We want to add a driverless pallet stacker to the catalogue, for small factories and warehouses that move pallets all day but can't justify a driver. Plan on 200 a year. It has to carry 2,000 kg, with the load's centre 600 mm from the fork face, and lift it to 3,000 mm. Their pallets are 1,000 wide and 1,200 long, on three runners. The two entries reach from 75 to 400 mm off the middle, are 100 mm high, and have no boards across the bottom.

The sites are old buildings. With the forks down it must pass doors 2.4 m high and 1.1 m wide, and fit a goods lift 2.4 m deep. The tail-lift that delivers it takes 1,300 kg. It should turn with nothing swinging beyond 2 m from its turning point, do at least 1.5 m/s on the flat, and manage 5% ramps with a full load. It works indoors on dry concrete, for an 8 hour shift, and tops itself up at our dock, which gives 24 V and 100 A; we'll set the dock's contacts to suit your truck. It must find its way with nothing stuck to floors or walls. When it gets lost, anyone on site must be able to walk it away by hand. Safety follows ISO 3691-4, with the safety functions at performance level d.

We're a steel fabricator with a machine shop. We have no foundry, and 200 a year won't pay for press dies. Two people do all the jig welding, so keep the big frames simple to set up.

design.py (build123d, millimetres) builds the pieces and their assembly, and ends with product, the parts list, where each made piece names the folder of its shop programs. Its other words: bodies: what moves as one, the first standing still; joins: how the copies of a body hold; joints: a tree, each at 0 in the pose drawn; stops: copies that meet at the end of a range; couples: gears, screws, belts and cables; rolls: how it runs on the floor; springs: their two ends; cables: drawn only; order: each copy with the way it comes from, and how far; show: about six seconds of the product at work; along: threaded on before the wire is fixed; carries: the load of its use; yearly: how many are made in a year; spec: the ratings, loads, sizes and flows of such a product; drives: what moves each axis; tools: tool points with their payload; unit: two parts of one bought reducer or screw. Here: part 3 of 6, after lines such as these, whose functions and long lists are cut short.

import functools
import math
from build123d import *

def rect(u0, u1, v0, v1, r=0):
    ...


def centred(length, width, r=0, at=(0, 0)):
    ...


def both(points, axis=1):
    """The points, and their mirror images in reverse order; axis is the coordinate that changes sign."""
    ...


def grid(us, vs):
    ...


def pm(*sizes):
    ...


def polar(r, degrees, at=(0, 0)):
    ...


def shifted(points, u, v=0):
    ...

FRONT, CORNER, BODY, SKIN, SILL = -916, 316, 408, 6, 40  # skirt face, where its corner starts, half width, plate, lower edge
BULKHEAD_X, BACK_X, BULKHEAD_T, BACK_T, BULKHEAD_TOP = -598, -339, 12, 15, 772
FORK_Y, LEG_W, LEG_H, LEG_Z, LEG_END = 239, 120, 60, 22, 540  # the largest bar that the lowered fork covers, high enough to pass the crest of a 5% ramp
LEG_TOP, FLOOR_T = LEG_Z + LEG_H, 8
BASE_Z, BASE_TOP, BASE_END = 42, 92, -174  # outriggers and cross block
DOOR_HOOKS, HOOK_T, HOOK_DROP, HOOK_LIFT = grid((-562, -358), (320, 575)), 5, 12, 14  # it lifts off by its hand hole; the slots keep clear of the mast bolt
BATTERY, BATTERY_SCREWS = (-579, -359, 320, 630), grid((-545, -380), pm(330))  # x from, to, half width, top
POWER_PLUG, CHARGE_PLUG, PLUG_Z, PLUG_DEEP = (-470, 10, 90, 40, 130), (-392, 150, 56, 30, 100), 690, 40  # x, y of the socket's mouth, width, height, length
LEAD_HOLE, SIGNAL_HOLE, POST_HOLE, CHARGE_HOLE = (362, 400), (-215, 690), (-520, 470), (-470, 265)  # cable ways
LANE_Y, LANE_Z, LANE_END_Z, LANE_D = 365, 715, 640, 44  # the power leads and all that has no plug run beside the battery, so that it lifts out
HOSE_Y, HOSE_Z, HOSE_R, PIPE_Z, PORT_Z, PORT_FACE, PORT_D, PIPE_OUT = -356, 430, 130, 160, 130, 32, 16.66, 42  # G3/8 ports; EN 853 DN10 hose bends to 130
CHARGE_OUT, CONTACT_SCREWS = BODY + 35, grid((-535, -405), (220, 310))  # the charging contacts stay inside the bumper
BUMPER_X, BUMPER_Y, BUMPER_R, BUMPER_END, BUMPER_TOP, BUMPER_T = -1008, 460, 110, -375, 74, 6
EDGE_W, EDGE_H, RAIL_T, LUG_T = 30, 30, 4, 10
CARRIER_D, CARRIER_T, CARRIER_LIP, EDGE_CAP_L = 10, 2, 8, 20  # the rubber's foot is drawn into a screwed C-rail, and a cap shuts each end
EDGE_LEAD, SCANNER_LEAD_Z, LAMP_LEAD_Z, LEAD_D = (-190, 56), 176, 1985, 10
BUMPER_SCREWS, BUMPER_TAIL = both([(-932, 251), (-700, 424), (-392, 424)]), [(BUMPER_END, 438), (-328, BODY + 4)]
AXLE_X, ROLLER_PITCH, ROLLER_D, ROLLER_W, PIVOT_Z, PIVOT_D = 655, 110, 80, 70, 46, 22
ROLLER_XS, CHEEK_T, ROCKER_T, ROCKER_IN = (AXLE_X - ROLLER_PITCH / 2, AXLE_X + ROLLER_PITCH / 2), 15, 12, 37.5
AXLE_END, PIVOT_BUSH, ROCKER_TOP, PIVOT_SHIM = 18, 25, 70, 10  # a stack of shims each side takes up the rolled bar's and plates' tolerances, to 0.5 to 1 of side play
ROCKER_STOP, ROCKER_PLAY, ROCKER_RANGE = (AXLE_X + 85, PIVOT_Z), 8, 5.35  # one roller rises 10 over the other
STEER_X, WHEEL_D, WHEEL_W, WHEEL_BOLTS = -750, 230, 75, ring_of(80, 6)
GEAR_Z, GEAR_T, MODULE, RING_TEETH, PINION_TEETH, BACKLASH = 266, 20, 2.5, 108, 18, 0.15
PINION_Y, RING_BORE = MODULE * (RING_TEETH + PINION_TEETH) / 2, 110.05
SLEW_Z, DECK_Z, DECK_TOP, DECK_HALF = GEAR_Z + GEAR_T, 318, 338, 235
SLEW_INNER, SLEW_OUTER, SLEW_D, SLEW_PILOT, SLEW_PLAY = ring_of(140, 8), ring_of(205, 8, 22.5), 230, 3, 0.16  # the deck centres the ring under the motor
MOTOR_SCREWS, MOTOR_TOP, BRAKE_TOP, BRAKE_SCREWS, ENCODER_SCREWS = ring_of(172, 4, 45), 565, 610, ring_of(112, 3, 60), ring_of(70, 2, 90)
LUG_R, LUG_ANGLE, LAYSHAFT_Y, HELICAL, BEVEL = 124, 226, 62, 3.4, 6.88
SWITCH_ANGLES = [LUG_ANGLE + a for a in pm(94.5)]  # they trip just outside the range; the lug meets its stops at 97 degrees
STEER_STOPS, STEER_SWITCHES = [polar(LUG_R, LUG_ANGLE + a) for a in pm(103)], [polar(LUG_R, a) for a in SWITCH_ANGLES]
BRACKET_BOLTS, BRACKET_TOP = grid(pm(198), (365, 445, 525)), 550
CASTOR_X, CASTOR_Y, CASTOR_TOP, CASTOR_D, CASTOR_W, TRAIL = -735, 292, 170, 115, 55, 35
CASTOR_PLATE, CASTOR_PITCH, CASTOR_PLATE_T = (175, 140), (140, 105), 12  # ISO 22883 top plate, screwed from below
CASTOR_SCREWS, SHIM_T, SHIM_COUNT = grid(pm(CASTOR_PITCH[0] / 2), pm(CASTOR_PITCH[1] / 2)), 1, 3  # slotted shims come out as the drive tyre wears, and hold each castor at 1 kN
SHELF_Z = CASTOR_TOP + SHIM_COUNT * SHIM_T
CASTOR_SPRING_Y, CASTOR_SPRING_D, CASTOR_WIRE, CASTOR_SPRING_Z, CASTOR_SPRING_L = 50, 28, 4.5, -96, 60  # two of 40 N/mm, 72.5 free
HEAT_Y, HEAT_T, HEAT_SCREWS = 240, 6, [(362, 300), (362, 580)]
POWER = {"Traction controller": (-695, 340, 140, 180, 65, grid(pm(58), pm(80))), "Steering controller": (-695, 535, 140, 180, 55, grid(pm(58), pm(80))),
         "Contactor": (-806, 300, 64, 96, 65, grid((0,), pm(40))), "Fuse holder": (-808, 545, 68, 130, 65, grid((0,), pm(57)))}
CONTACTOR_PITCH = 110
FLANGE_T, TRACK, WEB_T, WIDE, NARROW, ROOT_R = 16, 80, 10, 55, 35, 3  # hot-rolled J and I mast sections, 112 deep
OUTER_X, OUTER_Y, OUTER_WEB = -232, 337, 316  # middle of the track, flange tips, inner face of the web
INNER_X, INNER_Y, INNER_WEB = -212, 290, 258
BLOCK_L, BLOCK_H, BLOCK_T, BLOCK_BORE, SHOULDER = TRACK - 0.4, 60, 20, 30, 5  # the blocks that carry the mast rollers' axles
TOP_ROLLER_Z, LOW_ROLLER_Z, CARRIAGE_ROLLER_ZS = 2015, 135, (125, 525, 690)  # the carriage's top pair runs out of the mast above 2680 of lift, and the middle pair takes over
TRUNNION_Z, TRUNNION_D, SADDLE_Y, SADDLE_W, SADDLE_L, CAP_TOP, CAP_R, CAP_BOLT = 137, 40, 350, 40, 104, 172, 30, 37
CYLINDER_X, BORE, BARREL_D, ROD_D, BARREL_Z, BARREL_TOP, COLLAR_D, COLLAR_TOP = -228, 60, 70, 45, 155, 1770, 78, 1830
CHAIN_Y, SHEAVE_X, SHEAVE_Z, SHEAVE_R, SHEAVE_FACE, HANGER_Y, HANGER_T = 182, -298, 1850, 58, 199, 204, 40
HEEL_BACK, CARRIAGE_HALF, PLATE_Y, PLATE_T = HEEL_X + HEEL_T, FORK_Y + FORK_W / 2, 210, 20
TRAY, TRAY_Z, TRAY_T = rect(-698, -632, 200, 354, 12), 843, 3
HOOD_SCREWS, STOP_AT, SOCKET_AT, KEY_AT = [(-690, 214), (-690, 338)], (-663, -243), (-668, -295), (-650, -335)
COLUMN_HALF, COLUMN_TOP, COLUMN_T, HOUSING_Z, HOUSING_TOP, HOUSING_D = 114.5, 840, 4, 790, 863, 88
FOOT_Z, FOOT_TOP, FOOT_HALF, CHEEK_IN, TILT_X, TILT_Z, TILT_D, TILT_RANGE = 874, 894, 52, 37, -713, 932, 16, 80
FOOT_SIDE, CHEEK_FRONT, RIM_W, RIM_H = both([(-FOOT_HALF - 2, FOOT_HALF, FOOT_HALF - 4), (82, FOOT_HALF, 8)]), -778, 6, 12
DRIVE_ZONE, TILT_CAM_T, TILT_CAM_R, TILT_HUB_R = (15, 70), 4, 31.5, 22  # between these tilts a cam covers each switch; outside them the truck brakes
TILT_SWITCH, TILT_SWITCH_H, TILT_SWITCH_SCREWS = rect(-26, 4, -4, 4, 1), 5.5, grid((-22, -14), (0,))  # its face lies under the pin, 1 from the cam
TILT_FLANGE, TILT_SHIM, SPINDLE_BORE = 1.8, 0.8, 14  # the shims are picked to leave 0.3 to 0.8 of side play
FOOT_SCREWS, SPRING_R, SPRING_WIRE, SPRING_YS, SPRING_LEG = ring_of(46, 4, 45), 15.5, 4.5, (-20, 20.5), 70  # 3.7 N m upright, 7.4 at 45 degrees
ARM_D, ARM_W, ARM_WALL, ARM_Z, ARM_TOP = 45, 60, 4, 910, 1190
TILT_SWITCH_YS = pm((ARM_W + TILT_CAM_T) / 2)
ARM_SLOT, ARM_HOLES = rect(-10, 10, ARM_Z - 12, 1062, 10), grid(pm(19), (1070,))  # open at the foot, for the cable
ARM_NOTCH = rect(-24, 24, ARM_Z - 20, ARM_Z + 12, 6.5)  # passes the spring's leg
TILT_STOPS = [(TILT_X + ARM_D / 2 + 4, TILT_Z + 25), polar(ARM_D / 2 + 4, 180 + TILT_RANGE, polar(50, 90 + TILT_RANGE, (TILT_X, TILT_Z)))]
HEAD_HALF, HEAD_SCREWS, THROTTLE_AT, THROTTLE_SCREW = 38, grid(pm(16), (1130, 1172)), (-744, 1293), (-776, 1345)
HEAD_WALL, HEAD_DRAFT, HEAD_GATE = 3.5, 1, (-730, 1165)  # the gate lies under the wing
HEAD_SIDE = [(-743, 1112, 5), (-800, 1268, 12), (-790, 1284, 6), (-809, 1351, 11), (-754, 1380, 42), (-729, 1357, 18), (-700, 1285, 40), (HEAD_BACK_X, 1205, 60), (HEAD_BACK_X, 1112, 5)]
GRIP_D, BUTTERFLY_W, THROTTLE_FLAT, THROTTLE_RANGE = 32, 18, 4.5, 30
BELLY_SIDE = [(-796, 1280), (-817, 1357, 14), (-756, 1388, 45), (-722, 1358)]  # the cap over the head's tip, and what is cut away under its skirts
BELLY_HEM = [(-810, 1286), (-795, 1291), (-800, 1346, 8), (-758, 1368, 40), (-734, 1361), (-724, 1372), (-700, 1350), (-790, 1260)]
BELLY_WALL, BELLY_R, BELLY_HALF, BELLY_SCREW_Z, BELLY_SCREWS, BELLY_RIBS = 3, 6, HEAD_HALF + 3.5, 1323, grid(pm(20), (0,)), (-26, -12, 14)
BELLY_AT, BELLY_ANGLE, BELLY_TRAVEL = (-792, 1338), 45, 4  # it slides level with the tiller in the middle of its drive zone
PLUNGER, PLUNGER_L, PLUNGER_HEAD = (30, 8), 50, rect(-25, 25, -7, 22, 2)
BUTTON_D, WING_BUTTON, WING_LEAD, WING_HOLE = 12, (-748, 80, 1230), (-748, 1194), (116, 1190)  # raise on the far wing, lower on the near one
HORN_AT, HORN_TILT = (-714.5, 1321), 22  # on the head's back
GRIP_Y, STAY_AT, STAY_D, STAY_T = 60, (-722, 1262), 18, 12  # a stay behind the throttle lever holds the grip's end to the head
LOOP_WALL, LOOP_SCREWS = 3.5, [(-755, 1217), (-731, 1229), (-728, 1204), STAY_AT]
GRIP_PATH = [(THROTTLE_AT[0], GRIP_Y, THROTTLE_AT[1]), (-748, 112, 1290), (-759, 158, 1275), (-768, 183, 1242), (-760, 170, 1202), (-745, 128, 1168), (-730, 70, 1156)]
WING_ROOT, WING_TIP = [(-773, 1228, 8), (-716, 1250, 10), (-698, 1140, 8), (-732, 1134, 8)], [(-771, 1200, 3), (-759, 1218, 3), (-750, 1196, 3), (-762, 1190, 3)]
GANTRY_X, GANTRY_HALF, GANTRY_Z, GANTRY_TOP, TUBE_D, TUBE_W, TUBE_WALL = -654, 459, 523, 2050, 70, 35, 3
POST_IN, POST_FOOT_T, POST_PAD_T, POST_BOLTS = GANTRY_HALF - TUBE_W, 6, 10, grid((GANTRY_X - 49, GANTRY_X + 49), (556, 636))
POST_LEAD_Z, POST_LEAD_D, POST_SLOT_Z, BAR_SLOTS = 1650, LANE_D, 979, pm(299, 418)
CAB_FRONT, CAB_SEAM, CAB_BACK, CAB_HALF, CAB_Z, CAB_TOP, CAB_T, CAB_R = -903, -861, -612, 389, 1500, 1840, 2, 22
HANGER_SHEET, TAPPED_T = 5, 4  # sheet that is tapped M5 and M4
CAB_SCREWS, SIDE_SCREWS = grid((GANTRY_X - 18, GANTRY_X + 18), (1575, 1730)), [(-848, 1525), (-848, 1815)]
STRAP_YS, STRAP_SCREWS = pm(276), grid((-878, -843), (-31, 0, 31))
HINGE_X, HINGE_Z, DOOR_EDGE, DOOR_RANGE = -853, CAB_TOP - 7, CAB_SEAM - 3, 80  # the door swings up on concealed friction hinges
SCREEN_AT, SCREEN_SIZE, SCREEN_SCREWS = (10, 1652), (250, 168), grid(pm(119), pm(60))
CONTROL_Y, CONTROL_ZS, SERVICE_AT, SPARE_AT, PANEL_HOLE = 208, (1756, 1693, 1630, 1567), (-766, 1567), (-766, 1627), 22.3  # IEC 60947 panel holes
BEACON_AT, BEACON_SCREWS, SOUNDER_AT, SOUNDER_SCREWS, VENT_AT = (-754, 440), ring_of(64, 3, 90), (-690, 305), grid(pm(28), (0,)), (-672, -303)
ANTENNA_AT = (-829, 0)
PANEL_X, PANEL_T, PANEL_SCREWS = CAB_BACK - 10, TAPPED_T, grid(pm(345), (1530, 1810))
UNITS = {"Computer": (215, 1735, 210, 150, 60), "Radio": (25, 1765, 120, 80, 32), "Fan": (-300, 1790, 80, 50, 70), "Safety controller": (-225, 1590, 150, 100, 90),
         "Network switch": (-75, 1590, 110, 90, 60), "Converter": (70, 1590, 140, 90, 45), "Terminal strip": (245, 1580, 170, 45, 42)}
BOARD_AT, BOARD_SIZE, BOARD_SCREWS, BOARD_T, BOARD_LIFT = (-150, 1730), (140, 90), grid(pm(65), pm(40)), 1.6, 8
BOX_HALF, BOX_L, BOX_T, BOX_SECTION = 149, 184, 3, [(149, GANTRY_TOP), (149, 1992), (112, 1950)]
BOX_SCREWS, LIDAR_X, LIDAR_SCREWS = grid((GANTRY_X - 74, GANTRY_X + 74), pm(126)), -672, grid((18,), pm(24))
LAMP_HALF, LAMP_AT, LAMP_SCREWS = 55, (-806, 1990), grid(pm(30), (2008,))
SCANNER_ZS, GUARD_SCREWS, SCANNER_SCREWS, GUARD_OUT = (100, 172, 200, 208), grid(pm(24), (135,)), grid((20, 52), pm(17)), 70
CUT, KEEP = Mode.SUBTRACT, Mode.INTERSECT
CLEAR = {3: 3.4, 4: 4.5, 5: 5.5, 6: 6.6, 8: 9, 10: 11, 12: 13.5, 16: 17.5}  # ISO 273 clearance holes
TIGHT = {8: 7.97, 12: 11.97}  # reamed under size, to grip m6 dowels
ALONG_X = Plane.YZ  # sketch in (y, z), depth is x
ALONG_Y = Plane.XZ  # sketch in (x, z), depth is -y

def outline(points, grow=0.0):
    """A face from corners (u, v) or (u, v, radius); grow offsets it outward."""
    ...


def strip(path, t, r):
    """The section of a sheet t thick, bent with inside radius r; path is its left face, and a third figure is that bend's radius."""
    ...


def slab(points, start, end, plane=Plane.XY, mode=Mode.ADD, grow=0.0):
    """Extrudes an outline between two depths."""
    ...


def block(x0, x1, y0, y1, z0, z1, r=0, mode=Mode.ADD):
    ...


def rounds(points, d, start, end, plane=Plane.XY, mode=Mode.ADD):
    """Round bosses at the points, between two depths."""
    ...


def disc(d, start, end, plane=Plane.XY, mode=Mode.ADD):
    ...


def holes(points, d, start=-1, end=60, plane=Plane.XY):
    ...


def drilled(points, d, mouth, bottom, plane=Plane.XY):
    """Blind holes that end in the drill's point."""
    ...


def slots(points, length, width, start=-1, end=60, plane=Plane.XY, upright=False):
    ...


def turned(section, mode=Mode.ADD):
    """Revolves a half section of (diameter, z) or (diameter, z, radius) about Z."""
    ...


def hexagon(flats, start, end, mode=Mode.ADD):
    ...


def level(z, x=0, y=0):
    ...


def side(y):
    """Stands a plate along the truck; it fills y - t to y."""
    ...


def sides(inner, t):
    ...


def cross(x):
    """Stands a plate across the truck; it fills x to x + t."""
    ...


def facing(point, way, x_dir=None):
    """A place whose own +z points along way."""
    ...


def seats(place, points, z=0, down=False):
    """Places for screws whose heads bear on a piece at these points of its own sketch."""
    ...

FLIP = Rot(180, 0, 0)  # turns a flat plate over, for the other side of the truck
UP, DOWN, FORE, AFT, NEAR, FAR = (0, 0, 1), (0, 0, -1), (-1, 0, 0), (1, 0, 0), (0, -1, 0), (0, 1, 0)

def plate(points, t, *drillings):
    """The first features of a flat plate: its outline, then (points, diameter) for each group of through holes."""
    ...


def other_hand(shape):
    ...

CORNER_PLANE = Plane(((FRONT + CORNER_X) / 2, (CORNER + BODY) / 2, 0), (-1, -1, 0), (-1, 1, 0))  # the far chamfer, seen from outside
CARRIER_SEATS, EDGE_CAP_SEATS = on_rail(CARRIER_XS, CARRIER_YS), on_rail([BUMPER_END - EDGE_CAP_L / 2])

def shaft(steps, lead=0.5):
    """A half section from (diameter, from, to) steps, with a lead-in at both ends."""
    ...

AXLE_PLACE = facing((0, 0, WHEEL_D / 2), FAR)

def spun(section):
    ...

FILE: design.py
def make_tiller_foot():
    with BuildPart() as part:
        t, pin = FOOT_TOP - FOOT_Z, TILT_X - STEER_X
        plate(FOOT_SIDE, t, ([(0, 0)], 25), (FOOT_SCREWS, CLEAR[6]))
        holes([(pin + SPRING_R, SPRING_YS[0])], SPRING_WIRE + 0.5)
        drilled([p for y in TILT_SWITCH_YS for p in shifted(TILT_SWITCH_SCREWS, pin, y)], 3, t, t - 9)
    return part.part


def make_tiller_rim():
    with BuildPart() as part:
        slab(FOOT_SIDE, 0, RIM_H)
        slab(FOOT_SIDE, 0, RIM_H, mode=CUT, grow=-RIM_W)
        block(-FOOT_HALF - 3, CHEEK_FRONT - STEER_X, -FOOT_HALF, FOOT_HALF, 0, RIM_H, mode=KEEP)
    return part.part


def make_tiller_cheek():
    with BuildPart() as part:
        r = 44
        plate([(CHEEK_FRONT, FOOT_TOP), (TILT_X + r, FOOT_TOP), (TILT_X + r, TILT_Z + r, r - 1), (TILT_X - 26, TILT_Z + r, r - 8), (-762, 931, 30), (CHEEK_FRONT, 920, 6)], FOOT_HALF - CHEEK_IN)
        holes([(TILT_X, TILT_Z)], TILT_D)
        holes(TILT_STOPS, TIGHT[8])
    return part.part


def make_tilt_pin():
    with BuildPart() as part:
        turned(shaft([(TILT_D + 0.03, -FOOT_HALF, FOOT_HALF)], 1))
        for end in pm(FOOT_HALF):
            drilled([(0, 0)], 8, end, end - math.copysign(13, end))
    return part.part


def make_tilt_cap():
    with BuildPart() as part:
        turned([(0, -10), (7, -10), (7.95, -9.5), (7.95, 0), (78, 0), (78, 1.5), (68, 4), (0, 4)])
    return part.part


def make_tilt_bush():
    with BuildPart() as part:
        long, bore = TILT_CAM_T + ARM_WALL, TILT_D + 0.13  # the bore closes as the bush is pressed in
        turned([(bore, -long), (20.04, -long), (20.04, 0), (28, 0), (28, TILT_FLANGE), (bore, TILT_FLANGE)])
    return part.part


def make_tilt_cam():
    """Welded to the arm's side; its lobe passes straight under the pin as the arm goes through the drive zone."""
    with BuildPart() as part:
        start, end = (270 - tilt for tilt in DRIVE_ZONE)
        disc(2 * TILT_CAM_R, 0, TILT_CAM_T)
        slab([(0, 0), polar(2 * TILT_CAM_R, start), polar(2 * TILT_CAM_R, end)], 0, TILT_CAM_T, mode=KEEP)
        disc(2 * TILT_HUB_R, 0, TILT_CAM_T)
        holes([(0, 0)], 20)
    return part.part


def make_tilt_switch():
    with BuildPart() as part:
        plate(TILT_SWITCH, TILT_SWITCH_H, (TILT_SWITCH_SCREWS, CLEAR[3]))
    return part.part

def make_tiller_arm():
    with BuildPart() as part:
        slab(centred(ARM_D, ARM_W, 5), ARM_Z, ARM_TOP)
        slab(centred(ARM_D, ARM_W, 5), ARM_Z, ARM_TOP, mode=CUT, grow=-ARM_WALL)
        holes([(0, TILT_Z)], 20, -40, 40, ALONG_Y)
        for opening in (ARM_SLOT, ARM_NOTCH):
            slab(opening, -30, -15, ALONG_X, CUT)
        holes(ARM_HOLES, 5, -30, -15, ALONG_X)
        holes(HEAD_SCREWS, 4, 15, 30, ALONG_X)
    return part.part


SPRING_TIPS = [(TILT_X + SPRING_R, SPRING_YS[0], FOOT_TOP - 12), (TILT_X + ARM_D / 2 - ARM_WALL - SPRING_WIRE / 2, SPRING_YS[1], TILT_Z + SPRING_LEG)]


def make_tiller_spring():
    with BuildPart() as part:
        y0, y1 = -SPRING_YS[0] + SPRING_WIRE / 2 + 0.1, -SPRING_YS[1] - SPRING_WIRE / 2 - 0.1
        disc(2 * SPRING_R + SPRING_WIRE + 0.2, y0, y1, ALONG_Y)
        disc(2 * SPRING_R - SPRING_WIRE - 0.2, y0, y1, ALONG_Y, CUT)
        for x, y, z in SPRING_TIPS:
            start, tip = Vector(SPRING_R, y, 0), Vector(x - TILT_X, y, z - TILT_Z)
            disc(SPRING_WIRE, 0, (tip - start).length, Plane(start, z_dir=tip - start))
    return part.part


BELLY_PLANE = Plane((BELLY_AT[0], 0, BELLY_AT[1]), NEAR, (polar(-1, BELLY_ANGLE)[0], 0, polar(1, BELLY_ANGLE)[1]))  # the plunger slides along -z
BELLY_FOOT, BELLY_TIP = (Vector(p[0], 0, p[1]) for p in BELLY_SIDE[:2])
BELLY_RUN = BELLY_TIP - BELLY_FOOT
BELLY_FACE = Plane(BELLY_FOOT + BELLY_RUN * (BELLY_SCREW_Z - BELLY_FOOT.Z) / BELLY_RUN.Z, NEAR, Vector(NEAR).cross(BELLY_RUN))  # the cap's front, between its screws
WING_PLANES = [Plane((WING_BUTTON[0], s * WING_BUTTON[1], WING_BUTTON[2]), z_dir=(-0.43, s * 0.13, 0.89)) for s in (-1, 1)]
HORN_PLANE = Plane((HORN_AT[0], 0, HORN_AT[1]), FAR, (polar(1, HORN_TILT)[0], 0, polar(1, HORN_TILT)[1]))


def drafted(face, depth, mode=Mode.ADD):
    """Raises a face of the parting plane toward the far side, with the mould's draft."""
    extrude(face, depth, dir=FAR, taper=HEAD_DRAFT, mode=mode)


def head_body():
    with BuildPart() as body:
        drafted(ALONG_Y * outline(HEAD_SIDE), HEAD_HALF)
        chamfer([e for e in body.edges() if e.center().Y > HEAD_HALF - 1], 2.5)
    return body.part


def head_shell():
    """Half of the tiller head as it leaves the mould. The arm sits in its bottom wall and in a rib."""
    with BuildPart() as hollow:
        drafted(ALONG_Y * outline(HEAD_SIDE, -HEAD_WALL), HEAD_HALF - HEAD_WALL)
        fillet([e for e in hollow.edges() if e.center().Y > HEAD_HALF - HEAD_WALL - 1], 0.8)
        slab(shifted(both([(0, 1), (HEAD_HALF, 1.4)]), 0, ARM_TOP - 6), -800, -680, ALONG_X, CUT)
    with BuildPart() as part:
        add(head_body())
        add(hollow.part, mode=CUT)
        drafted(ALONG_Y * outline(rect(TILT_X - ARM_D / 2 - 0.7, TILT_X + ARM_D / 2 + 0.55, 1100, ARM_TOP + 2)), ARM_W / 2 + 0.2, CUT)
        drafted(Plane(BELLY_FACE.origin, BELLY_FACE.y_dir, NEAR) * outline(rect(-12.5, 23.5, -15, 0)), 25.5, CUT)  # window for the plunger's head
        holes([THROTTLE_AT], 12.6, -50, 0, ALONG_Y)
        holes([THROTTLE_SCREW], CLEAR[4], -50, 0, ALONG_Y)
        holes([WING_LEAD], 6, -50, 0, ALONG_Y)
        drafted(Plane(HORN_PLANE.origin, HORN_PLANE.z_dir, NEAR) * outline(centred(20, BUTTON_D + 0.8)), BUTTON_D / 2 + 0.3, CUT)
        holes(LOOP_SCREWS, CLEAR[6], -50, 0, ALONG_Y)
    return part.part


def make_far_head():
    with BuildPart() as part:
        add(head_shell())
        holes(HEAD_SCREWS[2:], CLEAR[4], TILT_X, -670, ALONG_X)
    return part.part


def make_near_head():
    return other_hand(make_far_head())


def make_far_loop():
    """The hand grip, its wing and its stay; it stands clear of the throttle's shaft and lever. Powder leaves by the open root and the grip's end."""
    with BuildPart() as hollow:
        inner = [(a[0] + 0.85 * (b[0] - a[0]), a[1] + 0.85 * (b[1] - a[1]), 4.5) for a, b in zip(WING_ROOT, WING_TIP)]
        loft([ALONG_Y.offset(-y) * outline(points, -LOOP_WALL) for y, points in ((HEAD_HALF, WING_ROOT), (146, inner))], ruled=True)
        holes(LOOP_SCREWS[:3], 28, -HEAD_HALF - 14, -HEAD_HALF, ALONG_Y)
    with BuildPart() as part:
        path = Edge.make_spline([Vector(p) for p in GRIP_PATH], [Vector(FAR), Vector(0.25, -1, -0.1)])
        sweep(Plane(path @ 0, z_dir=FAR) * Face(Wire.make_circle(GRIP_D / 2)), path)
        loft([ALONG_Y.offset(-y) * outline(points) for y, points in ((HEAD_HALF, WING_ROOT), (166, WING_TIP))], ruled=True)
        rounds([STAY_AT], STAY_D, -GRIP_Y - STAY_T, -HEAD_HALF, ALONG_Y)
        across = Vector(STAY_AT[1] - THROTTLE_AT[1], THROTTLE_AT[0] - STAY_AT[0]).normalized()
        slab([tuple(Vector(p) + across * w)[:2] for p, w in ((STAY_AT, -8), (STAY_AT, 8), (THROTTLE_AT, 13), (THROTTLE_AT, -13))], -GRIP_Y - STAY_T, -GRIP_Y, ALONG_Y)
        add(hollow.part, mode=CUT)
        bore = path.trim(0.05, 0.97)
        sweep(Plane(bore @ 0, z_dir=bore % 0) * Face(Wire.make_circle(GRIP_D / 2 - LOOP_WALL)), bore, mode=CUT)
        holes([THROTTLE_AT], 8, -GRIP_Y - 22, -GRIP_Y, ALONG_Y)
        holes(LOOP_SCREWS, 8, -HEAD_HALF - 14, -HEAD_HALF, ALONG_Y)  # for heat-set inserts
        disc(BUTTON_D + 6, -4, 0, WING_PLANES[1])
        disc(BUTTON_D + 6, 0, 5, WING_PLANES[1], CUT)
        disc(BUTTON_D, -8, 0, WING_PLANES[1], CUT)
        holes([WING_HOLE], 7, -790, -757, ALONG_X)
    return part.part


def make_near_loop():
    return other_hand(make_far_loop())


def make_throttle():
    """Throttle, belly switch and the inputs of all the head's switches in one housing, between the shells. Its return springs are left undrawn"""
    with BuildPart() as part:
        inside = HEAD_HALF - HEAD_WALL
        slab([(-783, 1304), (-770, 1274), (-724, 1274), (-724, 1312), (-760, 1354), (-783, 1354)], -inside, inside, ALONG_Y)
        slab(centred(*PLUNGER), 4 - PLUNGER_L, 0, BELLY_PLANE, CUT, 0.05)  # the plunger's guide
        slab(centred(*PLUNGER), -PLUNGER_L - BELLY_TRAVEL, 4 - PLUNGER_L, BELLY_PLANE, CUT, 2.1)
        disc(18, -24, -HEAD_WALL - 0.3, HORN_PLANE)  # seat of the horn button
        disc(BUTTON_D, -13, 0, HORN_PLANE, CUT)
        holes([THROTTLE_AT], 12.1, -inside, inside, ALONG_Y)
        slab([THROTTLE_AT, *(polar(16, 270 + a, THROTTLE_AT) for a in (-THROTTLE_RANGE - 15, 0, THROTTLE_RANGE + 15))], -5.1, 5.1, ALONG_Y, CUT)  # room for the shaft's vane
        for s in (-1, 1):
            holes([THROTTLE_SCREW], 4, *sorted((s * 20, s * HEAD_HALF)), ALONG_Y)
    return part.part


def make_throttle_shaft():
    with BuildPart() as part:
        end = HEAD_HALF + 1 + BUTTERFLY_W
        disc(12, -end, end, ALONG_Y)
        slab([(0, 0), *(polar(13, 270 + a) for a in pm(15))], -5, 5, ALONG_Y)
        for s in (-1, 1):
            slab(rect(THROTTLE_FLAT, 7, -7, 7), *sorted((s * HEAD_HALF, s * end)), ALONG_Y, CUT)  # flats for the levers
    return part.part


def make_tiller_button():
    with BuildPart() as part:
        turned([(0, -12), (BUTTON_D - 1, -12), (BUTTON_D - 0.2, -11), (BUTTON_D - 0.2, 0), (17, 0), (17, 1.5), (12, 1.5), (12, 4, 2), (0, 4)])
    return part.part


def make_belly_button():
    """The switch unit's plunger, with the head that takes the cap."""
    with BuildPart() as part:
        slab(PLUNGER_HEAD, -BELLY_WALL - 10, -BELLY_WALL, BELLY_FACE)
        slab(centred(*PLUNGER), -PLUNGER_L, 11, BELLY_PLANE)
        slab(centred(*PLUNGER), -PLUNGER_L, 4 - PLUNGER_L, BELLY_PLANE, grow=2)
        holes(BELLY_SCREWS, 4, -BELLY_WALL - 11, 0, BELLY_FACE)
    return part.part


def belly_body(wall=0.0):
    with BuildPart() as body:
        slab(BELLY_SIDE, wall - BELLY_HALF, BELLY_HALF - wall, ALONG_Y, grow=-wall)
        fillet([e for e in body.edges() if abs(e.center().Y) > HEAD_HALF], BELLY_R - wall)
    return body.part


def make_belly_cap():
    """It wraps the head's tip, so that it is the first thing to meet the operator at any tilt."""
    with BuildPart() as part:
        add(belly_body())
        add(belly_body(BELLY_WALL), mode=CUT)
        slab(BELLY_HEM, -50, 50, ALONG_Y, CUT)
        for v in BELLY_RIBS:
            slab(centred(2 * (BELLY_HALF - BELLY_R) - 2, 9, 3, (0, v)), 0, 2, BELLY_FACE)
        holes(BELLY_SCREWS, CLEAR[4], -BELLY_WALL - 1, 1, BELLY_FACE)
    return part.part


def make_butterfly():
    with BuildPart() as part:
        disc(48, 0, BUTTERFLY_W)
        for s in (-1, 1):
            slab([(s * 18, 4), (s * 42, 20, 2), (s * 38, 28, 2), (s * 12, 17)], 0, BUTTERFLY_W)
        holes([(0, 0)], 12.05)
        block(THROTTLE_FLAT + 0.03, 7, -7, 7, 0, BUTTERFLY_W)
        holes([(0, BUTTERFLY_W / 2)], 4, 0, 25, ALONG_X)  # for a set screw on the shaft's flat
    return part.part


# ---------------------------------------------------------------- gantry
def tube(start, end, plane=Plane.XY):
    slab(centred(TUBE_D, TUBE_W, 4), start, end, plane)
    slab(centred(TUBE_D, TUBE_W, 4), start, end, plane, CUT, -TUBE_WALL)


def make_post():
    """The far post; its inner face looks to -y."""
    with BuildPart() as part:
        w = TUBE_W / 2
        tube(GANTRY_Z, GANTRY_TOP)
        slab([(w + 1, GANTRY_TOP + 1), (-w - 1, GANTRY_TOP - TUBE_W - 1), (-w - 1, GANTRY_TOP + 1)], -40, 40, ALONG_X, CUT)
        holes([(0, POST_LEAD_Z)], POST_LEAD_D, 0, 30, ALONG_Y)
        slots([(0, POST_SLOT_Z)], 74, 20, 0, 30, ALONG_Y, True)
    return part.part


def make_top_bar():
    with BuildPart() as part:
        w = TUBE_W / 2
        tube(-GANTRY_HALF, GANTRY_HALF, ALONG_Y)
        for s in (-1, 1):
            slab([(s * (GANTRY_HALF + 1), w + 1), (s * (POST_IN - 1), -w - 1), (s * (GANTRY_HALF + 1), -w - 1)], -40, 40, ALONG_X, CUT)
        slots(grid((0,), BAR_SLOTS), 58, 30, 0, 30, upright=True)
        holes(shifted(LIDAR_SCREWS, LIDAR_X - GANTRY_X), CLEAR[3], 0, 30)
        holes([(0, 0)], 14, 0, 30)
        slots([(0, 0)], 70, 20, -30, 0, upright=True)  # for the driver and the lamp's lead
    return part.part


def make_low_bar():
    with BuildPart() as part:
        tube(-POST_IN, POST_IN, ALONG_Y)
    return part.part


def make_post_foot():
    with BuildPart() as part:
        plate(centred(126, 126, 8, (GANTRY_X, 596)), POST_FOOT_T, (POST_BOLTS, CLEAR[10]))
    return part.part


def make_cabinet_hanger():
    with BuildPart() as part:
        slab(strip([(POST_IN, 1545), (CAB_HALF, 1545), (CAB_HALF, 1760), (POST_IN, 1760)], HANGER_SHEET, HANGER_SHEET), -31, 31, ALONG_X)
        holes(shifted(CAB_SCREWS, -GANTRY_X), 5, -CAB_HALF - 6, -CAB_HALF + 1, ALONG_Y)
        holes([(0, POST_LEAD_Z)], POST_LEAD_D, -CAB_HALF - 6, -CAB_HALF + 1, ALONG_Y)
    return part.part


def make_lidar_box():
    with BuildPart() as part:
        slab(strip(both(BOX_SECTION, 0), BOX_T, BOX_T), -BOX_L / 2, BOX_L / 2, ALONG_X)
        block(-TUBE_D / 2, TUBE_D / 2, -200, 200, GANTRY_TOP - TUBE_W, GANTRY_TOP + 1, mode=CUT)
        holes(shifted(LIDAR_SCREWS, LIDAR_X - GANTRY_X), 12, 1940, 1960)  # for the driver
    return part.part


def make_lidar_box_wall():
    with BuildPart() as part:
        slab(strip([(0, 1940), (0, GANTRY_TOP), (28, GANTRY_TOP)], TAPPED_T, TAPPED_T), -160, 160, ALONG_Y)
        slab(both([(BOX_HALF, GANTRY_TOP + 20), *[(*p, 2 * BOX_T) for p in BOX_SECTION[1:]]], 0), -1, 40, ALONG_X, KEEP, -BOX_T)
        holes(grid((18,), pm(126)), 4, GANTRY_TOP - 5, GANTRY_TOP + 1)
        holes(LAMP_SCREWS, 4, -1, 5, ALONG_X)
        holes([(0, LAMP_LEAD_Z)], LEAD_D, -1, 5, ALONG_X)
        slab(rect(-68, 68, 2019, 2031), -1, 5, ALONG_X, CUT)
    return part.part


def make_lidar_plate():
    with BuildPart() as part:
        plate(centred(BOX_L + 4, 2 * BOX_HALF + 2, 4, (GANTRY_X, 0)), BOX_T, (BOX_SCREWS, CLEAR[4]), ([(LIDAR_X, 0)], 100))
    return part.part


def make_lidar_base():
    with BuildPart() as part:
        slab(centred(62, 62, 6), 0, 24)
        for x in range(-21, 22, 6):
            for s in (-1, 1):
                block(x - 1.5, x + 1.5, *sorted((s * 27, s * 32)), 5, 25, mode=CUT)  # cooling ribs
        disc(48, 24, 32)
        holes(LIDAR_SCREWS, 3, -1, 8)
    return part.part


def make_lidar_dome():
    with BuildPart() as part:
        turned([(0, 32), (42, 32), (42, 55, 20), (0, 55)])
    return part.part


def make_lamp_bracket():
    with BuildPart() as part:
        back, tip = GANTRY_X - BOX_L / 2, LAMP_AT[0] - 20
        slab(strip([(tip, LAMP_HALF), (back, LAMP_HALF), (back, -LAMP_HALF), (tip, -LAMP_HALF)], 3, 3), 1962, 2018)
        slab(rect(tip, back + 20, 1962, 2018, 8), -60, 60, ALONG_Y, KEEP)
        holes([LAMP_AT], CLEAR[6], -60, 60, ALONG_Y)
        holes(LAMP_SCREWS, CLEAR[4], back - 4, back + 1, ALONG_X)
        holes([(0, LAMP_LEAD_Z)], LEAD_D, back - 4, back + 1, ALONG_X)
    return part.part


def make_lamp():
    with BuildPart() as part:
        loft([Plane.XY.offset(z) * outline(centred(*size, 7)) for z, size in ((-30, (34, 52)), (0, (52, 76)), (32, (40, 70)))], ruled=True)
        disc(16, 3 - LAMP_HALF, LAMP_HALF - 3, ALONG_Y)
        for s in (-1, 1):
            holes([(0, 0)], 6, *sorted((s * 40, s * 53)), ALONG_Y)
    return part.part


def make_lamp_lens():
    with BuildPart() as part:
        slab(centred(32, 62, 5), 32, 34)
    return part.part


# ---------------------------------------------------------------- cabinet
def make_cabinet_shell():
    with BuildPart() as part:
        w = CAB_HALF - CAB_T
        slab(strip([(CAB_SEAM, CAB_TOP), (CAB_BACK, CAB_TOP), (CAB_BACK, CAB_Z), (CAB_SEAM, CAB_Z)], CAB_T, CAB_T), -w, w, ALONG_Y)
        top = dict(start=CAB_TOP - 3, end=CAB_TOP + 1)
        slots(shifted(grid(pm(17), range(-35, 36, 10)), *VENT_AT), 29, 4, **top)
        holes([p for y in STRAP_YS for p in shifted(STRAP_SCREWS[3:], 0, y)] + shifted(SOUNDER_SCREWS, *SOUNDER_AT), CLEAR[4], **top)
        holes([ANTENNA_AT, SOUNDER_AT], 12, **top)
        holes(PANEL_SCREWS, 7.1, CAB_BACK - 3, CAB_BACK + 1, ALONG_X)
    return part.part


def make_cabinet_side():
    with BuildPart() as part:
        plate([(CAB_SEAM, CAB_Z), (CAB_BACK, CAB_Z, 4), (CAB_BACK, CAB_TOP, 4), (CAB_SEAM, CAB_TOP)], CAB_T, (CAB_SCREWS, CLEAR[5]), (SIDE_SCREWS, CLEAR[4]), ([SERVICE_AT, SPARE_AT], PANEL_HOLE))
        holes([(GANTRY_X, POST_LEAD_Z)], POST_LEAD_D)
        slots(grid((-763,), range(1742, 1813, 10)), 62, 4)
    return part.part


def make_cabinet_door():
    with BuildPart() as part:
        slab(strip(both([(DOOR_EDGE, -CAB_HALF), (CAB_FRONT, -CAB_HALF)]), CAB_T, CAB_R), CAB_Z, CAB_TOP)
        face = dict(start=CAB_FRONT - 1, end=CAB_FRONT + 3, plane=ALONG_X)
        slab(centred(226, 148, 3, SCREEN_AT), mode=CUT, **face)
        holes(shifted(SCREEN_SCREWS, *SCREEN_AT), CLEAR[4], **face)
        holes(grid((CONTROL_Y,), CONTROL_ZS), PANEL_HOLE, **face)
    return part.part


def make_door_cap():
    with BuildPart() as part:
        plate(both([(DOOR_EDGE, CAB_HALF - CAB_T), (CAB_FRONT + CAB_T, CAB_HALF - CAB_T, CAB_R + 0.3)]), CAB_T, ([p for y in STRAP_YS for p in shifted(STRAP_SCREWS[:3], 0, y)], CLEAR[4]))
    return part.part


HINGE_AT, LEAF_TOP, NECK_END = (HINGE_X, HINGE_Z), CAB_TOP - CAB_T, 250


def make_door_hinge():
    """The fixed half. The leaf's arm lands on its front lip when the door is open, and on its back lug when shut."""
    with BuildPart() as part:
        block(HINGE_X + 5, -833, -42, 42, LEAF_TOP - TAPPED_T, LEAF_TOP)
        for y in (-42, 24.2):
            block(HINGE_X - 5, HINGE_X + 5, y, y + 17.8, HINGE_Z - 5, LEAF_TOP)
        rounds([HINGE_AT], 5, -25, 25, ALONG_Y)
        for angle, s in ((NECK_END, 1), (NECK_END - DOOR_RANGE, -1)):
            face = [polar(1.5, angle + 90 * s, polar(r, angle, HINGE_AT)) for r in (4.6, 7.5)]
            slab([*face, *([(HINGE_X + 5, face[1][1]), (HINGE_X + 5, face[0][1])] if s > 0 else [(face[1][0], LEAF_TOP), (face[0][0], LEAF_TOP)])], -25, 25, ALONG_Y)
        holes(STRAP_SCREWS[3:], 4, LEAF_TOP - TAPPED_T - 1, LEAF_TOP + 1)
    return part.part


def make_door_leaf():
    """The moving half; its swan neck passes through the seam."""
    with BuildPart() as part:
        rounds([HINGE_AT], 30, -24, 24, ALONG_Y)
        holes([HINGE_AT], 23, -24, 24, ALONG_Y)
        slab([HINGE_AT, *(polar(30, a, HINGE_AT) for a in (168, 210, NECK_END))], -24, 24, ALONG_Y, KEEP)
        slab([polar(1.5, NECK_END + 90 * s, polar(r, NECK_END, HINGE_AT)) for r, s in ((0, 1), (14.8, 1), (14.8, -1), (0, -1))], -24, 24, ALONG_Y)
        rounds([HINGE_AT], 8.6, -24, 24, ALONG_Y)
        block(-888, DOOR_EDGE - 1, -42, 42, LEAF_TOP - TAPPED_T, LEAF_TOP)
        holes([HINGE_AT], 5.04, -25, 25, ALONG_Y)
        holes(STRAP_SCREWS[:3], 4, LEAF_TOP - TAPPED_T - 1, LEAF_TOP + 1)
    return part.part


def make_door_tab():
    with BuildPart() as part:
        plate(rect(-32, 10, -8, 8, 3), TAPPED_T, ([(0, 0)], 4))
    return part.part


def make_beacon_plate():
    with BuildPart() as part:
        plate(rect(-46, 46, -86, 46, 5), TAPPED_T, (BEACON_SCREWS, 4), ([(0, 0)], 14))
    return part.part


def make_beacon_base():
    with BuildPart() as part:
        turned([(0, 0), (78, 0), (78, 5), (52, 5), (46, 12), *((d, z + rise) for z in range(14, 42, 6) for d, rise in ((46, 0), (48, 1), (48, 3), (46, 4))), (46, 44), (0, 44)])
        holes(BEACON_SCREWS, CLEAR[4])
    return part.part


def make_beacon_lens():
    with BuildPart() as part:
        turned([(0, 44), (48, 44), (48, 78, 6), (0, 78)])
    return part.part


def make_sounder():
    with BuildPart() as part:
        slab(centred(76, 76, 4), 0, 15)
        for y in range(-24, 25, 6):
            slots([(0, y)], 2 * math.sqrt(28 ** 2 - y ** 2), 3, 13.5, 16)  # round grille
        holes(SOUNDER_SCREWS, 4, -1, 10)
    return part.part


def make_screen():
    with BuildPart() as part:
        slab(centred(*SCREEN_SIZE, 4), 0, 6)
        slab(centred(224, 146, 3), -36, 0)
        slab(centred(215.4, 133.4), 5, 7, mode=CUT)
        holes(SCREEN_SCREWS, 4, -1, 5)
    return part.part


def make_screen_glass():
    with BuildPart() as part:
        slab(centred(213, 131), 5, 6)
    return part.part


def control(collar, high, depth=34):
    """The features that every 22 mm panel control has: an M22 x 1 barrel and a collar on the panel."""
    turned([(0, -depth), (20, -depth), (20, -14), (22, -14), (22, 0), (collar, 0), (collar, high, 1.5), (0, high)])


def make_selector():
    with BuildPart() as part:
        control(30, 10)
        slab(centred(8, 28, 3), 10, 24)
    return part.part


def make_push_button():
    with BuildPart() as part:
        control(30, 18)
    return part.part


def make_panel_socket():
    with BuildPart() as part:
        control(28, 3)
        slab(centred(13, 6), -6, 4, mode=CUT)
    return part.part


def flanged_socket():
    """A panel socket with an oblong flange, and a screw head in two of its corners."""
    control(24, 3)
    slab(centred(26, 31, 3), 0, 2)
    rounds([(-9.5, 12), (9.5, -12)], 5, 2, 3)


def make_door_socket():
    with BuildPart() as part:
        flanged_socket()
        slab(centred(13, 6), -6, 4, mode=CUT)
    return part.part


def make_door_key_switch():
    with BuildPart() as part:
        control(28, 9)
        slab([(-5, 9), (5, 9), (12, 18, 3), (12, 34, 6), (-12, 34, 6), (-12, 18, 3)], -2, 2, ALONG_X)
    return part.part


def make_key_switch():
    with BuildPart() as part:
        add(make_door_key_switch())
        hexagon(28.5, 0, 7)
    return part.part


def make_service_socket():
    with BuildPart() as part:
        flanged_socket()
        disc(20, 3, 16)
    return part.part


def make_stop_button():
    with BuildPart() as part:
        control(27, 5, 45)
        turned([(0, 5), (28, 5), (28, 20), (58, 24, 3), (58, 42, 8), (0, 46)])
    return part.part


def make_panel():
    with BuildPart() as part:
        plate(rect(-362, 362, 1515, 1825, 6), PANEL_T, (PANEL_SCREWS, CLEAR[5]), ([p for name in UNITS for p in shifted(unit_screws(name), *UNITS[name][:2])], 4))
        holes(shifted(BOARD_SCREWS, *BOARD_AT), 4.2)
    return part.part


def unit_screws(name):
    return grid(pm(UNITS[name][2] / 2 - 6), (0,))


def cabinet_unit(name):
    _, _, width, height, depth = UNITS[name]
    with BuildPart() as part:
        plate(centred(width, height, 3), 3, (unit_screws(name), CLEAR[4]))
        slab(centred(width - 24, height, 3), 3, depth)
        if name in ("Computer", "Converter"):
            for u in range(24 - width // 2, width // 2 - 20, 14):
                block(u - 3, u + 3, -height, height, depth - 8, depth + 1, mode=CUT)  # cooling fins
    return part.part


def make_board():
    with BuildPart() as part:
        plate(centred(*BOARD_SIZE), BOARD_T, (BOARD_SCREWS, 3.2))
    return part.part


def make_antenna():
    with BuildPart() as part:
        turned([(0, -12), (12, -12), (12, 0), (18, 0), (18, 3, 2), (0, 3)])
    return part.part


# ---------------------------------------------------------------- corner scanners; +x is out from the chamfer
def make_scanner_bracket():
    with BuildPart() as part:
        foot, _, shelf, _ = SCANNER_ZS
        slab(strip([(0, foot), (0, shelf), (GUARD_OUT - 3, shelf)], 3, 3), -33, 33, ALONG_Y)
        holes(GUARD_SCREWS, CLEAR[5], -1, 4, ALONG_X)
        holes(SCANNER_SCREWS, CLEAR[4], shelf - 4, shelf + 1)
        block(28, 44, -22, 22, shelf - 4, shelf + 1, 2, CUT)  # shows the scanner's status lamps
        holes([(0, SCANNER_LEAD_Z)], 18, -1, 4, ALONG_X)
    return part.part


def make_scanner_visor():
    with BuildPart() as part:
        _, low, _, top = SCANNER_ZS
        slab(strip(both([(2, 44), (GUARD_OUT, 44)]), 3, 3), low, top)
        slab(both([(25, low - 1), (15, low + 23)], 0), GUARD_OUT - 4, GUARD_OUT + 1, ALONG_X, CUT)
    return part.part


def make_scanner_hoop():
    with BuildPart() as part:
        slab(strip(both([(0, 36), (GUARD_OUT, 36)]), 3, 3), SCANNER_ZS[0], SCANNER_ZS[0] + 10)
    return part.part


def make_scanner_body():
    with BuildPart() as part:
        slab(centred(50, 50, 5, (38, 0)), 164, SCANNER_ZS[2] - 3)
        holes(SCANNER_SCREWS, 4, 188, 200)
    return part.part


def make_scanner_window():
    with BuildPart() as part:
        add(Pos(38, 0) * spun([(0, 124), (34, 124, 3), (38, 164), (0, 164)]))
    return part.part


# ---------------------------------------------------------------- standard parts
CAP_HEAD, KEY, BUTTON_HEAD = {3: 5.5, 4: 7, 5: 8.5, 6: 10, 8: 13, 10: 16, 12: 18, 16: 24}, {3: 2.5, 4: 3, 5: 4, 6: 5, 8: 6, 10: 8, 12: 10, 16: 14}, {3: 5.7, 4: 7.6, 5: 9.5, 6: 10.5, 10: 17.5}
NUT = {12: (18, 6), 16: (24, 14.8), 18: (24, 6), 22: (26, 5)}


@functools.cache
def screw(kind, d, length):
    with BuildPart() as part:
        shank = [(0, -length), (0.8 * d, -length), (d, 0.1 * d - length)]
        if kind == "ISO4762":
            turned([*shank, (d, 0), (CAP_HEAD[d], 0), (CAP_HEAD[d], 0.9 * d), (0.9 * CAP_HEAD[d], d), (0, d)])
            hexagon(KEY[d], 0.45 * d, d, CUT)
        elif kind == "ISO7380":
            turned([*shank, (d, 0), (BUTTON_HEAD[d], 0), (BUTTON_HEAD[d], 0.1 * d), (1.4 * d, 0.4 * d), (0.85 * d, 0.55 * d), (0, 0.55 * d)])
            hexagon(0.6 * d, 0.2 * d, d, CUT)
        elif kind == "ISO10642":
            turned([*shank, (d, -0.62 * d), (2.24 * d, 0), (0, 0)])
            hexagon(0.6 * d, -0.4 * d, 0, CUT)
        elif kind == "ISO4026":
            turned([*shank, (d, 0), (0, 0)])
            hexagon(0.5 * d, -0.4 * length, 0, CUT)
        else:  # DIN 653
            turned([*shank, (d, 0), (4 * d, 0, 0.5), (4 * d, 5, 0.5), (0, 5)])
    return part.part


def nut(d, high=None):
    with BuildPart() as part:
        hexagon(NUT[d][0], 0, high or NUT[d][1])
        holes([(0, 0)], d)
    return part.part


def ring(bore, outside, width, z=0):
    with BuildPart() as part:
        turned([(bore, z), (outside, z), (outside, z + width), (bore, z + width)])
    return part.part


def split_ring(bore, outside, width, gap):
    with BuildPart() as part:
        add(ring(bore, outside, width))
        block(0, outside, -gap / 2, gap / 2, -1, width + 1, mode=CUT)
    return part.part


def pin(d, length):
    with BuildPart() as part:
        turned(shaft([(d, 0, length)], 0.1 * d))
    return part.part


def grommet(hole, t, bore):
    """Sits in a hole through a wall from z = 0 to t."""
    with BuildPart() as part:
        lip = hole + min(6, hole // 5)
        turned([(bore, -2), (lip, -2), (lip, 0), (hole, 0), (hole, t), (lip, t), (lip, t + 2), (bore, t + 2)])
    return part.part


# ---------------------------------------------------------------- where each copy stands; near side first
SIGNS, FORKS, HERE, TURNS = (-1, 1), pm(FORK_Y), [Location()], [Rot(0, 0, 180), Location()]


def pair(z0, z1):
    """A level plate that is drawn for the far side, and its copy turned over for the near side."""
    return [level(z1) * FLIP, level(z0)]


def outward(x, y, z):
    return [facing((x, s * y, z), (0, s, 0)) for s in SIGNS]


def inward(x, y, z):
    return [facing((x, s * y, z), (0, -s, 0)) for s in SIGNS]


def on_heat_plate(name, lift=0):
    x, z = POWER[name][:2]
    return facing((x, HEAT_Y + HEAT_T, z + lift), FAR, FORE)


def on_panel(y, z):
    return facing((PANEL_X - PANEL_T, y, z), FORE, NEAR)


DRIVE, STEERING, CYLINDER, GANTRY, LIDAR = Pos(STEER_X, 0), Pos(STEER_X, PINION_Y), Pos(CYLINDER_X, 0), Pos(GANTRY_X, 0), Pos(LIDAR_X, 0, GANTRY_TOP)
ROLLERS = [facing((x, y, ROLLER_D / 2), FAR) for y in FORKS for x in ROLLER_XS]
ROLLER_BEARINGS = [at * Rot(a, 0, 0) * Pos(0, 0, ROLLER_W / 2 - 14) for at in ROLLERS for a in (180, 0)]
PIVOTS = [facing((AXLE_X, y, PIVOT_Z), FAR) for y in FORKS]
ROCKERS = [side(y + o) for y in FORKS for o in (-ROCKER_IN, ROCKER_IN + ROCKER_T)]
CASTORS = [Pos(CASTOR_X, y, CASTOR_TOP) for y in pm(CASTOR_Y)]
TAIL_ANGLE = math.degrees(math.atan2(BUMPER_TAIL[1][1] - BUMPER_TAIL[0][1], BUMPER_TAIL[1][0] - BUMPER_END))
POWER_COPIES = [(name, 0) for name in POWER] + [("Contactor", CONTACTOR_PITCH)]
SADDLES = [at * Pos(OUTER_X, TRUNNION_Z) for at in sides(SADDLE_Y, SADDLE_W)]
CAP_SEATS = seats(level(CAP_TOP - 6), [(OUTER_X + x, y) for y in pm(SADDLE_Y + SADDLE_W / 2) for x in pm(CAP_BOLT)])

AXLE_BLOCKS = [facing((x, s * y, z), (0, s * way, 0), along) for x, y, z, way, along in ((INNER_X, OUTER_WEB, TOP_ROLLER_Z, -1, FORE), (OUTER_X, INNER_WEB + WEB_T, LOW_ROLLER_Z, 1, AFT)) for s in SIGNS]
TOP_AXLES, LOW_AXLES = ([at * level(BLOCK_T) for at in blocks] for blocks in (AXLE_BLOCKS[:2], AXLE_BLOCKS[2:]))
CARRIAGE_AXLES = [at for z in CARRIAGE_ROLLER_ZS for at in outward(INNER_X, PLATE_Y + PLATE_T, z)]
GUIDES = [at * level(SHOULDER) for at in TOP_AXLES + LOW_AXLES + CARRIAGE_AXLES]
MAST_ANCHORS, CARRIAGE_ANCHORS = (grid((x,), pm(CHAIN_Y)) for x in (SHEAVE_X - SHEAVE_R, SHEAVE_X + SHEAVE_R))
SHEAVE_AXLES, PORT = inward(SHEAVE_X, HANGER_Y, SHEAVE_Z), facing((CYLINDER_X - PORT_FACE, 0, PORT_Z), FORE)
SPINDLE_BEARINGS = [DRIVE * level(HOUSING_Z + 15) * FLIP, DRIVE * level(HOUSING_TOP - 15)]
LAMP, SCREEN = Pos(LAMP_AT[0], 0, LAMP_AT[1]) * Rot(0, -130, 0), facing((CAB_FRONT, *SCREEN_AT), FORE, NEAR)
CONTROLS = [*seats(level(TRAY_Z + 2), [STOP_AT, KEY_AT, SOCKET_AT]), *(facing((CAB_FRONT, CONTROL_Y, z), FORE, NEAR) for z in CONTROL_ZS), *outward(SERVICE_AT[0], CAB_HALF, SERVICE_AT[1])]
CORNERS = [Pos(CORNER_PLANE.origin.X, s * CORNER_PLANE.origin.Y) * Rot(0, 0, s * 135) for s in SIGNS]
TILT_SWITCHES = [level(FOOT_TOP, TILT_X, y) for y in TILT_SWITCH_YS]
LOOP_SEATS = [facing((x, s * (HEAD_HALF - HEAD_WALL), z), (0, -s, 0)) for s in SIGNS for x, z in LOOP_SCREWS]
PLACES = {
    # chassis
    "Leg": [Pos(BULKHEAD_X, y, LEG_Z) for y in FORKS],
    "Leg cheek": [side(y + o) for y in FORKS for o in (-LEG_W / 2, LEG_W / 2 + CHEEK_T)],
    "Cross block": [level(BASE_Z)],
    "Outrigger": pair(BASE_Z, BASE_TOP),
    "Front bulkhead": [cross(BULKHEAD_X)],
    "Rear bulkhead": [cross(BACK_X)],
    "Battery floor": [level(LEG_TOP)],
    "Near side": HERE,
    "Far side": HERE,
    "Front skirt": [cross(FRONT)],
    "Castor shelf": pair(SHELF_Z, SHELF_Z + BULKHEAD_T),
    "Post pad": sides(BODY, POST_PAD_T),
    "Bumper lug": [Pos(x, y, BUMPER_TOP - BUMPER_T - LUG_T) * Rot(0, 0, 180 if x < FRONT else math.copysign(90, y)) for x, y in BUMPER_SCREWS],
    "Saddle": SADDLES,
    "Lead grommet": [cross(BULKHEAD_X) * Pos(*LEAD_HOLE)],
    "Signal grommet": [cross(BULKHEAD_X) * Pos(*SIGNAL_HOLE)],
    "Trunk grommet": seats(cross(BULKHEAD_X), grid(pm(LANE_Y), (LANE_Z,))),
    "Back grommet": [cross(BACK_X) * Pos(-LANE_Y, LANE_END_Z)],
    "Small grommet": [cross(x) * Pos(*EDGE_LEAD) for x in (FRONT, BUMPER_X - CARRIER_T)],
    "Wall grommet": [side(BODY) * Pos(*p) for p in (POST_HOLE, CHARGE_HOLE)],
    "Battery door": [side(-BODY)],
    "Door hook": [cross(x - HOOK_T / 2) * Pos(-BODY, z) for x, z in DOOR_HOOKS],
    "Battery": [level(LEG_TOP + FLOOR_T)],
    "Battery screw": seats(level(LEG_TOP + FLOOR_T), BATTERY_SCREWS, 5),
    "Battery plug": [facing((POWER_PLUG[0], POWER_PLUG[1] - PLUG_DEEP, PLUG_Z), FAR, FORE)],
    "Charge plug": [facing((CHARGE_PLUG[0], CHARGE_PLUG[1] - PLUG_DEEP, PLUG_Z), FAR, FORE)],
    "Charge block": [side(CHARGE_OUT)],
    "Plus contact": [side(CHARGE_OUT) * Pos(*CHARGE_HOLE) * Pos(0, 20.5)],
    "Minus contact": [side(CHARGE_OUT) * Pos(*CHARGE_HOLE) * Pos(0, -20.5)],
    "Charge block screw": seats(side(CHARGE_OUT), CONTACT_SCREWS, 24, True),
    "Bumper plate": [level(BUMPER_TOP - BUMPER_T)],
    "Bumper rail": HERE,
    "Bumper gusset": [Pos(BUMPER_END, s * BUMPER_TAIL[0][1], BUMPER_TOP - EDGE_H) * Rot(0, 0, s * TAIL_ANGLE) * side(RAIL_T * (s < 0)) for s in SIGNS],
    "Edge carrier": HERE,
    "Carrier screw": [at * level(CARRIER_T) for at in CARRIER_SEATS],
    "Safety edge": HERE,
    "Edge cap": EDGE_CAP_SEATS,
    "Edge cap screw": [at * level(-RAIL_T) * FLIP for at in EDGE_CAP_SEATS],
    "Bumper screw": seats(level(BUMPER_TOP), BUMPER_SCREWS),
    # load rollers and castors
    "Rocker": ROCKERS,
    "Rocker bush": [at * Pos(AXLE_X, PIVOT_Z) for at in ROCKERS],
    "Rocker screw": [at * facing((x, (ROLLER_D + AXLE_END - 0.04) / 2 + 20, ROCKER_T / 2), FAR) for at in ROCKERS for x in ROLLER_XS],
    "Roller axle": ROLLERS,
    "Load roller": ROLLERS,
    "Roller bearing inner": ROLLER_BEARINGS,
    "Roller bearing outer": ROLLER_BEARINGS,
    "Roller shim": [at * Pos(0, 0, z) for at in ROLLERS for z in (-ROLLER_W / 2 - 2.4, ROLLER_W / 2)],
    "Rocker pivot": PIVOTS,
    "Pivot shim": [at * Rot(a, 0, 0) * Pos(0, 0, ROCKER_IN + ROCKER_T + 0.25) for at in PIVOTS for a in (180, 0)],
    "Pivot circlip": [at * Rot(a, 0, 0) * Pos(0, 0, LEG_W / 2 + CHEEK_T + 0.2) for at in PIVOTS for a in (180, 0)],
    "Rocker stop": [facing((ROCKER_STOP[0], y + s * (LEG_W / 2 + CHEEK_T), PIVOT_Z), (0, s, 0)) for y in FORKS for s in SIGNS],
    "Castor top": CASTORS,
    "Castor fork": CASTORS,
    "Castor axle": CASTORS,
    "Castor spring": [at * Pos(TRAIL, y, CASTOR_SPRING_Z) for at in CASTORS for y in pm(CASTOR_SPRING_Y)],
    "Castor wheel": [at * facing((TRAIL, 0, CASTOR_D / 2 - CASTOR_TOP), FAR) for at in CASTORS],
    "Castor shim": [at * turn * level(n * SHIM_T) for n in range(SHIM_COUNT) for at in CASTORS for turn in TURNS],
    "Castor screw": [s for at in CASTORS for s in seats(at, CASTOR_SCREWS, -CASTOR_PLATE_T, True)],
    # drive and steering
    "Drive deck": [DRIVE * level(DECK_Z)],
    "Drive back": [cross(BULKHEAD_X - BULKHEAD_T)],
    "Drive gusset": sides(DECK_HALF - BULKHEAD_T, BULKHEAD_T),
    "Drive bolt": seats(cross(BULKHEAD_X - BULKHEAD_T), BRACKET_BOLTS, 0, True),
    "Gearbox case": [DRIVE],
    "Gearbox input": [DRIVE],
    "Gearbox layshaft": [DRIVE * Pos(0, LAYSHAFT_Y)],
    "Gearbox output": [DRIVE * AXLE_PLACE],
    "Drive wheel": [DRIVE * AXLE_PLACE],
    "Wheel bolt": seats(DRIVE * AXLE_PLACE, WHEEL_BOLTS, -7, True),
    "Ring gear": [DRIVE * level(GEAR_Z)],
    "Steering lug": seats(DRIVE, [polar(LUG_R, LUG_ANGLE)], SLEW_Z),
    "Slewing inner": [DRIVE * level(SLEW_Z)],
    "Slewing outer": [DRIVE * level(SLEW_Z)],
    "Slewing inner screw": seats(DRIVE, SLEW_INNER, SLEW_Z + 21),
    "Slewing outer screw": seats(DRIVE, SLEW_OUTER, DECK_TOP),
    "Steering stop": seats(DRIVE, STEER_STOPS, DECK_TOP - 50),
    "Steering switch": seats(DRIVE, STEER_SWITCHES, DECK_TOP),
    "Switch nut": [DRIVE * Rot(0, 0, a) * Pos(LUG_R, 0, DECK_Z) * Rot(180, 0, 30) for a in SWITCH_ANGLES],
    "Motor stator": [DRIVE],
    "Motor rotor": [DRIVE],
    "Motor screw": seats(DRIVE, MOTOR_SCREWS, DECK_TOP + 12),
    "Brake body": [DRIVE * level(MOTOR_TOP)],
    "Brake disc": [DRIVE * level(MOTOR_TOP)],
    "Brake screw": seats(DRIVE, BRAKE_SCREWS, BRAKE_TOP),
    "Encoder body": [DRIVE * level(BRAKE_TOP)],
    "Encoder disc": [DRIVE * level(BRAKE_TOP)],
